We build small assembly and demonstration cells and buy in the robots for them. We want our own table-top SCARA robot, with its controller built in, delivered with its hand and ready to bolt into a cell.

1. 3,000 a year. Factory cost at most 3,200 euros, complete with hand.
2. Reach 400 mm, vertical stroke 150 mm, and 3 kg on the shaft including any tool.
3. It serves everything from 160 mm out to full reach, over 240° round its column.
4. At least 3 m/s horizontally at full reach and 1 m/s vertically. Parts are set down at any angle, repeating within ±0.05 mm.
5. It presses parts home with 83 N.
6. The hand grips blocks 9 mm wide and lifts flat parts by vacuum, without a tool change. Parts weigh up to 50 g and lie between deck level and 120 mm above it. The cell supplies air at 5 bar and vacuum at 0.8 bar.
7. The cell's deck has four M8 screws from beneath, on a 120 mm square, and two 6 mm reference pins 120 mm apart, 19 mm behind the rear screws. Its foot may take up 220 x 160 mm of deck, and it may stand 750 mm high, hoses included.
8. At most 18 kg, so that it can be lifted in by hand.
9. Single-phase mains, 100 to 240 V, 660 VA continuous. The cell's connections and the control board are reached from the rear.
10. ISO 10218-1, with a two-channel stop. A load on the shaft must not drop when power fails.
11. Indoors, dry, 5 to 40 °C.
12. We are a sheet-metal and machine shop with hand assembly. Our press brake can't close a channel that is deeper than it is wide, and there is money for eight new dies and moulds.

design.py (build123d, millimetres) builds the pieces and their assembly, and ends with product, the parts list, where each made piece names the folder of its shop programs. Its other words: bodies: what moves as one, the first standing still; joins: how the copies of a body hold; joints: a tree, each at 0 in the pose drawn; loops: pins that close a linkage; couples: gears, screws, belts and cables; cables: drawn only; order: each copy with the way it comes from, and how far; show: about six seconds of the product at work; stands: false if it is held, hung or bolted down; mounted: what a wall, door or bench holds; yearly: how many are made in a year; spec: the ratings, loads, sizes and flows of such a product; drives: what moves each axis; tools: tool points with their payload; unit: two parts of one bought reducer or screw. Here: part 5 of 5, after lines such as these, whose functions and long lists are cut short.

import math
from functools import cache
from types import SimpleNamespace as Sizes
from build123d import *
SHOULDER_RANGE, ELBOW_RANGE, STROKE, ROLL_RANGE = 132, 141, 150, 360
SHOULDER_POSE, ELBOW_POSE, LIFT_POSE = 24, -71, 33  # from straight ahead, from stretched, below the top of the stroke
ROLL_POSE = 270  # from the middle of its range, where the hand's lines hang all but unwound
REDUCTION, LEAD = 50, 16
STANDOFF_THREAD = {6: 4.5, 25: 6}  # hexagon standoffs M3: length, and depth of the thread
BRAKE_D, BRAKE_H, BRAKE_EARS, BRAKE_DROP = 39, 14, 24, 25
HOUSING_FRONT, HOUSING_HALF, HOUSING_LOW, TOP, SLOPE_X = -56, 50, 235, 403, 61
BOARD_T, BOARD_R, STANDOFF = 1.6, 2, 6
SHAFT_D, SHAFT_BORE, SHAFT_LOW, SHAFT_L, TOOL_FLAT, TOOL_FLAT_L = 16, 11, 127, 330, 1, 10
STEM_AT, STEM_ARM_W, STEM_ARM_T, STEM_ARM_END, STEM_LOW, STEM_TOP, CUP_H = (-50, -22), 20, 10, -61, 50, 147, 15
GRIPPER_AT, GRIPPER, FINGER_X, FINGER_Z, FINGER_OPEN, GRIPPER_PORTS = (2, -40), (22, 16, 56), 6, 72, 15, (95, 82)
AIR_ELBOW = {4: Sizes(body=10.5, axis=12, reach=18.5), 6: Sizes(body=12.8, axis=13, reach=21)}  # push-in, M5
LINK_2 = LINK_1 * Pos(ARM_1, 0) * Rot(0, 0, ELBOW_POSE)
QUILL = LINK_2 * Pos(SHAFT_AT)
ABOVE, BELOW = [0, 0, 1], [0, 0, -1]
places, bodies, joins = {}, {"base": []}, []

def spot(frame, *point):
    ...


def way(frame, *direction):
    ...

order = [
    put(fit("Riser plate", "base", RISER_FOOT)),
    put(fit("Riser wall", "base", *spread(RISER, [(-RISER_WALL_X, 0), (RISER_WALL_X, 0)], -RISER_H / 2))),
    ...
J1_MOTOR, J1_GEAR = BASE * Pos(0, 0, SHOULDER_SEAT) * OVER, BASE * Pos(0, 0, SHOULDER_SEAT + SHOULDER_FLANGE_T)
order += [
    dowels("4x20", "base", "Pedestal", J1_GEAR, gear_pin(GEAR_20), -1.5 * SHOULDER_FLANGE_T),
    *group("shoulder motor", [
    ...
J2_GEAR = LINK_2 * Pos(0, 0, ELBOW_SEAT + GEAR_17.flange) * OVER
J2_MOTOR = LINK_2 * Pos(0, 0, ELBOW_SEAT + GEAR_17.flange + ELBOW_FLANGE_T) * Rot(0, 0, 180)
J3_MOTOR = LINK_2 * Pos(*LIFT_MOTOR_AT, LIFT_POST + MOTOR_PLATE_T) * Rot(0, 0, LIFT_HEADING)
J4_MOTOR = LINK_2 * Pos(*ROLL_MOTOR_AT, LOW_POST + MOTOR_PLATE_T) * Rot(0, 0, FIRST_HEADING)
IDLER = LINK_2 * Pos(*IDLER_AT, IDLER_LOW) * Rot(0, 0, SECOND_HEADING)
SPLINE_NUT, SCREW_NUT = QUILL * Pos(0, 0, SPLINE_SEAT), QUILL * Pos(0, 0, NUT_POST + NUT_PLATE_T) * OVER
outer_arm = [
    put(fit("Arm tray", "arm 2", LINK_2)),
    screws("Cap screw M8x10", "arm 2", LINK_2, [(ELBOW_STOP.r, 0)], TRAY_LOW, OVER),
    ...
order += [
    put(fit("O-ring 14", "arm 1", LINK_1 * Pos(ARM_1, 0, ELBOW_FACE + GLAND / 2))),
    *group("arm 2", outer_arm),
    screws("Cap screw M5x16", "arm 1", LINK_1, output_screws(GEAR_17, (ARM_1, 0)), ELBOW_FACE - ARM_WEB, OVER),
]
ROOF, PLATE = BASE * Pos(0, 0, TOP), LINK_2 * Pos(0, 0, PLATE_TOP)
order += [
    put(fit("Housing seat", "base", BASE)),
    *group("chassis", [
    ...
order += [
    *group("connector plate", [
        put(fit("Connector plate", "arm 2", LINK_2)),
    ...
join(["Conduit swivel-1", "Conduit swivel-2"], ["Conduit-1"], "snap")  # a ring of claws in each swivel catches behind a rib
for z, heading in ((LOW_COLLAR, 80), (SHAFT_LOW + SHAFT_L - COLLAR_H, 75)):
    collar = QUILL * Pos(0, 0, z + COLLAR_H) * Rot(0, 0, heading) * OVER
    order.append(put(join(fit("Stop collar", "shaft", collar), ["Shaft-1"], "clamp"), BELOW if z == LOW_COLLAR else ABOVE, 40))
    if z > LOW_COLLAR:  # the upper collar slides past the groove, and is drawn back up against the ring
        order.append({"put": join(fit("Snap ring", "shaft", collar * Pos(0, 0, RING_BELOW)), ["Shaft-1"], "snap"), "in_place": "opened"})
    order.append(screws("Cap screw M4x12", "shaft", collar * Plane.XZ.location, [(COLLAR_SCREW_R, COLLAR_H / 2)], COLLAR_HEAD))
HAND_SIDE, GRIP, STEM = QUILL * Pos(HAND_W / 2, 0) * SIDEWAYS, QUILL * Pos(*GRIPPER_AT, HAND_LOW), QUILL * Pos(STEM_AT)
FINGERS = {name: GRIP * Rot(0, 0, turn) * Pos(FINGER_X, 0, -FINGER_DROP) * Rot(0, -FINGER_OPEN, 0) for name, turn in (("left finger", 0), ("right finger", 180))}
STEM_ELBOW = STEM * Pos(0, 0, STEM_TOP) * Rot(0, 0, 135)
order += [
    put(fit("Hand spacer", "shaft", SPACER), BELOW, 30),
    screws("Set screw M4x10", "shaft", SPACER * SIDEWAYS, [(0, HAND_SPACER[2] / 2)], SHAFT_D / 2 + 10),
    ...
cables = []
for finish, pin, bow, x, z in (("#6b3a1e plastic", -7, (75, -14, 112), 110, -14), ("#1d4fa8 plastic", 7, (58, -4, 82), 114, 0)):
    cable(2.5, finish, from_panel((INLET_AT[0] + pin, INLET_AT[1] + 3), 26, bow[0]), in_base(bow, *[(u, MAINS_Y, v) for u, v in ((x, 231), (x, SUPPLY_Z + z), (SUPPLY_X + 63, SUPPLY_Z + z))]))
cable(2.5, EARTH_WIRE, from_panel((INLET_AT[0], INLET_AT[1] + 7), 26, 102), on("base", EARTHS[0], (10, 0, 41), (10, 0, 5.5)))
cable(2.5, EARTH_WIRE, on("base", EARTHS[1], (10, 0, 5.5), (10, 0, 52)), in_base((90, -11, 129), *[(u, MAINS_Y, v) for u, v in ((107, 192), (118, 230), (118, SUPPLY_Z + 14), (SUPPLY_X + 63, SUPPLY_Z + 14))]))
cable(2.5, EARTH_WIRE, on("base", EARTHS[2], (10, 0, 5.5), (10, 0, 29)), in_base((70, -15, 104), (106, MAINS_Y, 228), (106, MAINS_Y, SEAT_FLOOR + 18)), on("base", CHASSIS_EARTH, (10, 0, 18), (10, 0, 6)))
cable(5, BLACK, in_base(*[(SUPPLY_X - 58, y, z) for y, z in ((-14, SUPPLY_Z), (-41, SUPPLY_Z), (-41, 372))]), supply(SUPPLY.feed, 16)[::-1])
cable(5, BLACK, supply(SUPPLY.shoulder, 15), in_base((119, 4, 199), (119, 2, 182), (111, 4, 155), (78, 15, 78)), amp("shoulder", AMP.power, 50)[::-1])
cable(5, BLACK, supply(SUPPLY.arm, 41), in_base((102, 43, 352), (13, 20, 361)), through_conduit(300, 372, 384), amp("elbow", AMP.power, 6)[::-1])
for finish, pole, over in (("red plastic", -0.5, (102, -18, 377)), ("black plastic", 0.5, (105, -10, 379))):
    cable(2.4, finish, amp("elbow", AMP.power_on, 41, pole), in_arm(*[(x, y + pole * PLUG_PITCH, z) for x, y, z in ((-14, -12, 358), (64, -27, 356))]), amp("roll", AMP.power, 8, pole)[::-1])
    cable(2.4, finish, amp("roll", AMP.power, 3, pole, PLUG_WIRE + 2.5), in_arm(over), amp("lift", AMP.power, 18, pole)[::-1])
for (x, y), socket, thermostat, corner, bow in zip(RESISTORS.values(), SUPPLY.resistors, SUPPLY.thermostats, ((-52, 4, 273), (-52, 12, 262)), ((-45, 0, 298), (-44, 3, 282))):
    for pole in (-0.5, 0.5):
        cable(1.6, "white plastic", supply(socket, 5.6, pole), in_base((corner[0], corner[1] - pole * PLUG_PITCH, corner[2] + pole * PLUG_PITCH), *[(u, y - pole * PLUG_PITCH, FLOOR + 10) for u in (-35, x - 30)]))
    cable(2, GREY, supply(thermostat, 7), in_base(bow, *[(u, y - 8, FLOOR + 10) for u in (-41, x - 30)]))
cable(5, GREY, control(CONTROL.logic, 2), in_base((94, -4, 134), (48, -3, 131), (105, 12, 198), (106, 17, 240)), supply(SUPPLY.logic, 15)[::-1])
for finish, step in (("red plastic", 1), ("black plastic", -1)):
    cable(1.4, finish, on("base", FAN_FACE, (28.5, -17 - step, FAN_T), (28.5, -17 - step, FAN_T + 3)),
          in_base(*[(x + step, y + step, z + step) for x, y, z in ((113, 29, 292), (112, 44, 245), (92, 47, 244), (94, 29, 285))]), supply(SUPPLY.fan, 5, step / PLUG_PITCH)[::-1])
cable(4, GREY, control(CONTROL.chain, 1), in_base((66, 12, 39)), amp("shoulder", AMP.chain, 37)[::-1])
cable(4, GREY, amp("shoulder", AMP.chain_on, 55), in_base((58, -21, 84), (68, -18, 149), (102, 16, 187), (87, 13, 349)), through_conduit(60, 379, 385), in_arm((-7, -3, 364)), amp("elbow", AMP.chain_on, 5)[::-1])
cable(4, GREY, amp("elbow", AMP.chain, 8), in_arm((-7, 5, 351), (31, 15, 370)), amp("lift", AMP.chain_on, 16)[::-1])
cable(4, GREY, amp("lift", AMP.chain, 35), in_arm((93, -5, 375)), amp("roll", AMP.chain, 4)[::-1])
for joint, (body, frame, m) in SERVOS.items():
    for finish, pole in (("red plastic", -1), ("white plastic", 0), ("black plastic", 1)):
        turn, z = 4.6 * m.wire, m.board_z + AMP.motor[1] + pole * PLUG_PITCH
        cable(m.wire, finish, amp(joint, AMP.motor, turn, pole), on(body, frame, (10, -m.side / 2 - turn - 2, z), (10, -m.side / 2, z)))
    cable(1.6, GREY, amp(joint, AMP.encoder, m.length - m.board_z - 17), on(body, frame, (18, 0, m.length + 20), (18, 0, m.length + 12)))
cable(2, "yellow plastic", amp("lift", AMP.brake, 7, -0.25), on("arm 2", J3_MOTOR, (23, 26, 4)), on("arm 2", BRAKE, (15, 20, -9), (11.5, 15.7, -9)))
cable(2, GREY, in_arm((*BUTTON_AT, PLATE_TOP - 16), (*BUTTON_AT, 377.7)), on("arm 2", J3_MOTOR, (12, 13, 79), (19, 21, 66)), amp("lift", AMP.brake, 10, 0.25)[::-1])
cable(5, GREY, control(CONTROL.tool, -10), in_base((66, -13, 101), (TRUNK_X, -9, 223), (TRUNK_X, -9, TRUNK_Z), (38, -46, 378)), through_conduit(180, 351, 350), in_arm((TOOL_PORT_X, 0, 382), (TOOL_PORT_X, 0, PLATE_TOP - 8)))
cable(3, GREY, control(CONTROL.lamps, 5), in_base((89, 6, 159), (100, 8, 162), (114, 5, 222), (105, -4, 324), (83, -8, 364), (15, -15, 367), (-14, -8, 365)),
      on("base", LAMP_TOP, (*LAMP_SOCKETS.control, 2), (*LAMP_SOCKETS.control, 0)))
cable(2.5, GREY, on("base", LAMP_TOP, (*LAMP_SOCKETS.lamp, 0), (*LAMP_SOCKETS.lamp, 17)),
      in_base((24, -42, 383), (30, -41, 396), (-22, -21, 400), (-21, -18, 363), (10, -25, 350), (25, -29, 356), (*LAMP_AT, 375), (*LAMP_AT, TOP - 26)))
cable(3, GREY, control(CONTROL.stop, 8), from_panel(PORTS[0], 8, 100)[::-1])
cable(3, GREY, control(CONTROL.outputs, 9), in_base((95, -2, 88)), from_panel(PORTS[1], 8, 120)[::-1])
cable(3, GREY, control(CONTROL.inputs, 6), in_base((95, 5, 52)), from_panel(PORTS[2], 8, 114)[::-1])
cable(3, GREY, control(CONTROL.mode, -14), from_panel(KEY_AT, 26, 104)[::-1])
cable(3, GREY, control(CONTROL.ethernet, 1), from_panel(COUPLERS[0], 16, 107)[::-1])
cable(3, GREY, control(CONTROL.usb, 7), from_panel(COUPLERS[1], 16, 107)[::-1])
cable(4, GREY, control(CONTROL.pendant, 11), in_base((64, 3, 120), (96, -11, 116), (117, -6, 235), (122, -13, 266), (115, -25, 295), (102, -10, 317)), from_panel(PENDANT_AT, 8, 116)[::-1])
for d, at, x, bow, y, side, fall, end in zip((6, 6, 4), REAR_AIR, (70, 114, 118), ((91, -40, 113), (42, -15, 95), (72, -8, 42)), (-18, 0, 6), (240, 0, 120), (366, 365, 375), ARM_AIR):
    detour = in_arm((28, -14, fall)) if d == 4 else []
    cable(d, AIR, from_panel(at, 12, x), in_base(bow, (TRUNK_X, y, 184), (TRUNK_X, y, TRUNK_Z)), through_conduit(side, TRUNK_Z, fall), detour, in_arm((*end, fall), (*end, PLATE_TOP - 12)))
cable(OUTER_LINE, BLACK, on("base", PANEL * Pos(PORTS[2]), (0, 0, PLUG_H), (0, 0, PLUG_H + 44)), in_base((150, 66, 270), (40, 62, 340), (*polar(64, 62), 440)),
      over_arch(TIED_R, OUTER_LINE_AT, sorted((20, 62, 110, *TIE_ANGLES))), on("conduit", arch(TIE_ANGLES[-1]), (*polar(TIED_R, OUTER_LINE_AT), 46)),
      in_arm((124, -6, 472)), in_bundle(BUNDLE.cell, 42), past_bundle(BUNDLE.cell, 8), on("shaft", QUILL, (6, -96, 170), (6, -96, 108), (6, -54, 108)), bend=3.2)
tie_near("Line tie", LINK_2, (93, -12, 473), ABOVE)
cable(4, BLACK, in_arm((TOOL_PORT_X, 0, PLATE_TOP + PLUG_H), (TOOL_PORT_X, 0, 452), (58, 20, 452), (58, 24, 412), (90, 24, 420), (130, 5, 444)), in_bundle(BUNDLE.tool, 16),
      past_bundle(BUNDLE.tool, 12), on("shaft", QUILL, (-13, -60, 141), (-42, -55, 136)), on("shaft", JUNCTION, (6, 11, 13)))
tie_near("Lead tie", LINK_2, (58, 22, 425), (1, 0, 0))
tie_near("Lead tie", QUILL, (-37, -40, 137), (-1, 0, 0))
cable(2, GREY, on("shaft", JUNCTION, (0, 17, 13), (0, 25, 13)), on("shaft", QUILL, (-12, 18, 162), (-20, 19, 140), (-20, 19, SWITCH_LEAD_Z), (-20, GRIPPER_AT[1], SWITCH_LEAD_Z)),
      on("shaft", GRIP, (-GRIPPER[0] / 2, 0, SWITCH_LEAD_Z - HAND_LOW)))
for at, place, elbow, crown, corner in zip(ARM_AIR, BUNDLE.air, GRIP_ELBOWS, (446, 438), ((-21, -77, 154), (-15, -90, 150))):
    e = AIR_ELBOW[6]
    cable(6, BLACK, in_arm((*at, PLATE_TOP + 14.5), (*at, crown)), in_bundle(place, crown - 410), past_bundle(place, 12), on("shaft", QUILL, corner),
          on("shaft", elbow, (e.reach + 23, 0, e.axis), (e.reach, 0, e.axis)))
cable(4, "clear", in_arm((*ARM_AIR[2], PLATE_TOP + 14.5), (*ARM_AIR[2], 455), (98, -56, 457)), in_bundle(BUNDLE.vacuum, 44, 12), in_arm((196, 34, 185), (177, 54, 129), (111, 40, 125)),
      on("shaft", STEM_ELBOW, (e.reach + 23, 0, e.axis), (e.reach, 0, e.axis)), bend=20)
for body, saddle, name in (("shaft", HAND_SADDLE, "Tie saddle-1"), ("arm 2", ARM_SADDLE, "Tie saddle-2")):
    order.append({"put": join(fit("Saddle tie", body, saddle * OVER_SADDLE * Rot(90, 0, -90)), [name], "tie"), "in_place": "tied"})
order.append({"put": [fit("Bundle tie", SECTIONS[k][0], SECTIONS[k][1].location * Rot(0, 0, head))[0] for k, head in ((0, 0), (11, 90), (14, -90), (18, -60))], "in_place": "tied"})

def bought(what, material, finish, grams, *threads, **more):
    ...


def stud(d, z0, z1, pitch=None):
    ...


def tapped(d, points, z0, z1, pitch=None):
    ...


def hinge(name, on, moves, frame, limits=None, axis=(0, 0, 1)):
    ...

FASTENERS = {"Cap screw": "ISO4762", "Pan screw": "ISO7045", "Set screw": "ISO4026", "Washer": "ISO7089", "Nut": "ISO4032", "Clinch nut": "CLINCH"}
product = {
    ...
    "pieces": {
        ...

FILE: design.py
        "Suction cup": bought("bellows suction cup 10 mm, silicone, M5 male", "brass and silicone", "#b3141e plastic", 2.4, stud(5, 0, 4.5)),
        **{f"Standoff M3x{length}": bought(f"male-female hexagon standoff M3 x {length} + 6, 5.5 across flats, brass", "brass", "nickel", round(0.1 + 0.22 * length, 1),
                                           stud(3, -0.75, -6), *tapped(3, [(0, 0)], length, length - STANDOFF_THREAD[length])) for length in (STANDOFF, BRAKE_DROP)},
        "Clinch standoff": {"bought": "STANDOFF M3x8"},
        **{name: {"bought": standard + name[len(kind):], "finish": "zinc steel"} for kind, standard in FASTENERS.items() for name in places if name.startswith(kind + " M")},
    },
    "bodies": bodies,
    "joins": joins,
    # The ranges are the controller's. Bumpers lie 1 degree beyond those of shoulder and elbow, and the collars meet their buffers 1 mm beyond the stroke.
    # For a narrow cell, a second stop screw under arm 1 holds the shoulder to 102 degrees on either side, or on both.
    # With this hand the cell sets the lowest point, as the press stud would meet its deck 1.5 mm before the end of the stroke.
    "joints": [
        hinge("shoulder", "base", "arm 1", J1_GEAR * Pos(0, 0, 30), [-SHOULDER_RANGE - SHOULDER_POSE, SHOULDER_RANGE - SHOULDER_POSE]),
        hinge("elbow", "arm 1", "arm 2", J2_GEAR * Pos(0, 0, 29), [-ELBOW_RANGE - ELBOW_POSE, ELBOW_RANGE - ELBOW_POSE]),
        hinge("roll", "arm 2", "spline nut", SPLINE_NUT, [-ROLL_RANGE - ROLL_POSE, ROLL_RANGE - ROLL_POSE]),
        {"name": "lift", "type": "slide", "on": "spline nut", "moves": "shaft", "at": spot(SPLINE_NUT, 0, 0, 0), "axis": ABOVE, "range": [LIFT_POSE - STROKE, LIFT_POSE]},
        hinge("shoulder rotor", "base", "shoulder rotor", J1_MOTOR),
        hinge("elbow rotor", "arm 2", "elbow rotor", J2_MOTOR),
        hinge("screw nut", "arm 2", "screw nut", SCREW_NUT),
        hinge("lift rotor", "arm 2", "lift rotor", J3_MOTOR),
        hinge("idler", "arm 2", "idler", IDLER),
        hinge("roll rotor", "arm 2", "roll rotor", J4_MOTOR),
        hinge("conduit swivel", "base", "conduit", ROOF),
        *[hinge(name, "shaft", name, frame, [0, FINGER_OPEN - 1], way(frame, 0, 1, 0)) for name, frame in FINGERS.items()],
    ],
    "loops": [{"between": ["conduit", "arm 2"], "at": spot(LINK_2, 0, 0, TOP + 8), "axis": ABOVE}],
    "couples": [
        {"follows": "shoulder rotor", "drive": "shoulder", "ratio": -REDUCTION, "between": ["Shoulder wave generator-1", "Shoulder flexspline-1"], "unit": True},
        {"follows": "elbow rotor", "drive": "elbow", "ratio": REDUCTION, "between": ["Elbow wave generator-1", "Elbow flexspline-1"], "unit": True},
        {"follows": "screw nut", "drive": "lift", "ratio": -360 / LEAD, "between": ["Screw nut-1", "Shaft-1"], "unit": True},
        {"follows": "lift rotor", "drive": "screw nut", "between": ["Lift pulley-1", "Screw pulley-1"], "belt": "Lift belt-1"},
        {"follows": "idler", "drive": "roll", "between": ["Pinion-1", "Spline pulley-1"], "belt": "Second roll belt-1"},
        {"follows": "roll rotor", "drive": "idler", "between": ["Pinion-2", "Idler pulley-1"], "belt": "First roll belt-1"},
    ],
    # Shoulder and elbow: 0.64 and 0.32 N m x 50 x 0.7. Lift: 0.32 N m x 40/32 on a 16 mm lead x 0.85. Roll: 0.32 N m x 8 x 0.92.
    # The motors give three times that for a moment; the amplifiers hold the shoulder to what its reducer bears, and the roll to what its second belt bears.
    "drives": [
        {"joint": "shoulder", "by": ["Motor stator 200 W-1", "Motor rotor 200 W-1"], "rated": 22, "peak": 56, "speed": 370, "brake": False},
        {"joint": "elbow", "by": ["Motor stator 100 W-1", "Motor rotor 100 W-1"], "rated": 11, "peak": 33, "speed": 370, "brake": False},
        {"joint": "roll", "by": ["Motor stator 100 W-2", "Motor rotor 100 W-2"], "rated": 2.35, "peak": 4.5, "speed": 2600, "brake": False},
        {"joint": "lift", "by": ["Motor stator 100 W-3", "Motor rotor 100 W-3"], "rated": 133, "peak": 400, "speed": 1000, "brake": True, "with": "roll"},
        *[{"joint": name, "by": ["Gripper-1", f"Finger-{k + 1}"], "rated": 0.1, "peak": 0.12, "speed": 300} for k, name in enumerate(FINGERS)],
    ],
    "tools": [{"on": "Shaft-1", "at": spot(QUILL, 0, 0, SHAFT_LOW), "payload_kg": 3}],

    # Mains, 100 to 240 V, 660 VA: fused inlet to the converter. The incoming earth has a stud of its own on the rear panel; the bonds to converter and chassis have one each beside it.
    # 48 V, 12.5 A, 18.7 A for 3 s: converter to the supply board, and through blocking diodes and two stop switches in series, which start softly, to the drives.
    #   One lead, 2 x 1.5 mm2 with a 7.5 A fuse, feeds the shoulder's amplifier. One with a 10 A fuse runs through the conduit to that of the elbow, and on to roll and lift; all plugs bear 16 A.
    #   The controller plans each move so that the four motors together stay under the converter's peak, and holds the converter's mean output to 500 W. Above 54 V the chopper puts up to 430 W into the braking resistor.
    #   At a stop, or when the mains fails, the stop resistor is laid across the drives, and brakes shoulder and elbow without their amplifiers' help.
    #   Each resistor has a slow fuse, and a thermostat that opens both stop loops.
    # 24 V, 2 A, not cut by a stop: from the supply board to the fan (fused 0.25 A) and the control board (1.5 A), and from there to lamps (0.25 A), pendant (0.5 A), stop loops (0.25 A)
    #   and, in the chain, the amplifiers' logic (0.75 A).
    # RUN, 24 V, 0.4 A, through both stop relays and a 0.75 A fuse: in the chain, to the amplifiers' gate drivers and the brake.
    # 24 V, 0.5 A, isolated: inputs of 6 mA each, and outputs, at the rear ports and the tool socket.
    # 12, 5 and 3.3 V, under 0.5 A: made on each board. The encoders take 5 V from their amplifiers.
    # Motors: shoulder 5.5 A, 14 A peak; the others 4 A, 12 A peak. The lift's turns fastest, 5230 rpm with the roll, at a back EMF of 36 V.
    #   Each has three wires and an encoder lead to the amplifier on its side.
    #   One five-core chain (24 V, RUN, 0 V and an RS-485 pair) runs from the control board through the amplifiers of shoulder, elbow, lift and roll.
    # Lift brake, 0.25 A, and its release button: on the lift amplifier's brake socket. The button feeds it from 24 V, so it also works after a stop.
    # Stop button and guard, two channels each: first rear port. Pendant's stop button and enabling switch: pendant socket.
    #   Both stop buttons always count. The mode key puts the guard in series with them for automatic work, or the enabling switch for teaching at 250 mm/s at most; the processor reads the key.
    #   Each channel has a feed of its own with test pulses, which show a short to the other or to 24 V.
    #   It holds one force-guided relay; without that the drives lose their 48 V and their gate supply, and both brakes act.
    # The fan in the rear panel blows along the converter and the supply board, and the air leaves by the vents at the top.
    # Air: two 6 mm lines open and close the gripper, and the 4 mm line draws the cup's vacuum.
    # The mains cord, stop button, guard, pendant, valves and vacuum source belong to the cell, and plug into the rear panel.
    "cables": cables,
    "order": order,
    "show": [
        {"move": {"lift": -90}, "seconds": 0.7},
        {"move": {"left finger": 12, "right finger": 12}, "seconds": 0.3},
        {"move": {"lift": 20}, "seconds": 0.7},
        {"move": {"shoulder": 75, "elbow": 115, "roll": -90}, "seconds": 1.6},
        {"move": {"lift": -90}, "seconds": 0.7},
        {"move": {"left finger": 0, "right finger": 0}, "seconds": 0.3},
        {"move": {"lift": 0}, "seconds": 0.6},
        {"move": {"shoulder": 0, "elbow": 0, "roll": 0}, "seconds": 1.5},
    ],
    "stands": False,
    "mounted": ["Riser plate-1"],
    "spec": {"grams": 16100, "volts": 230, "watts": 660,
             # The shaft's pressing force, and the push that the shoulder's peak torque gives at full reach
             "loads": [{"on": "Shaft-1", "newtons": newtons, "way": way(QUILL, *along), "at": spot(QUILL, 0, 0, SHAFT_LOW)} for newtons, along in ((83, ABOVE), (140, (0, 1, 0)))],
             "flows": [{"of": "air", "bar": 0.8, "in": spot(STEM, 0, 0, STEM_LOW - CUP_H + 1), "out": spot(STEM_ELBOW, 17, 0, AIR_ELBOW[4].axis), "bore": 1.8}]},
}
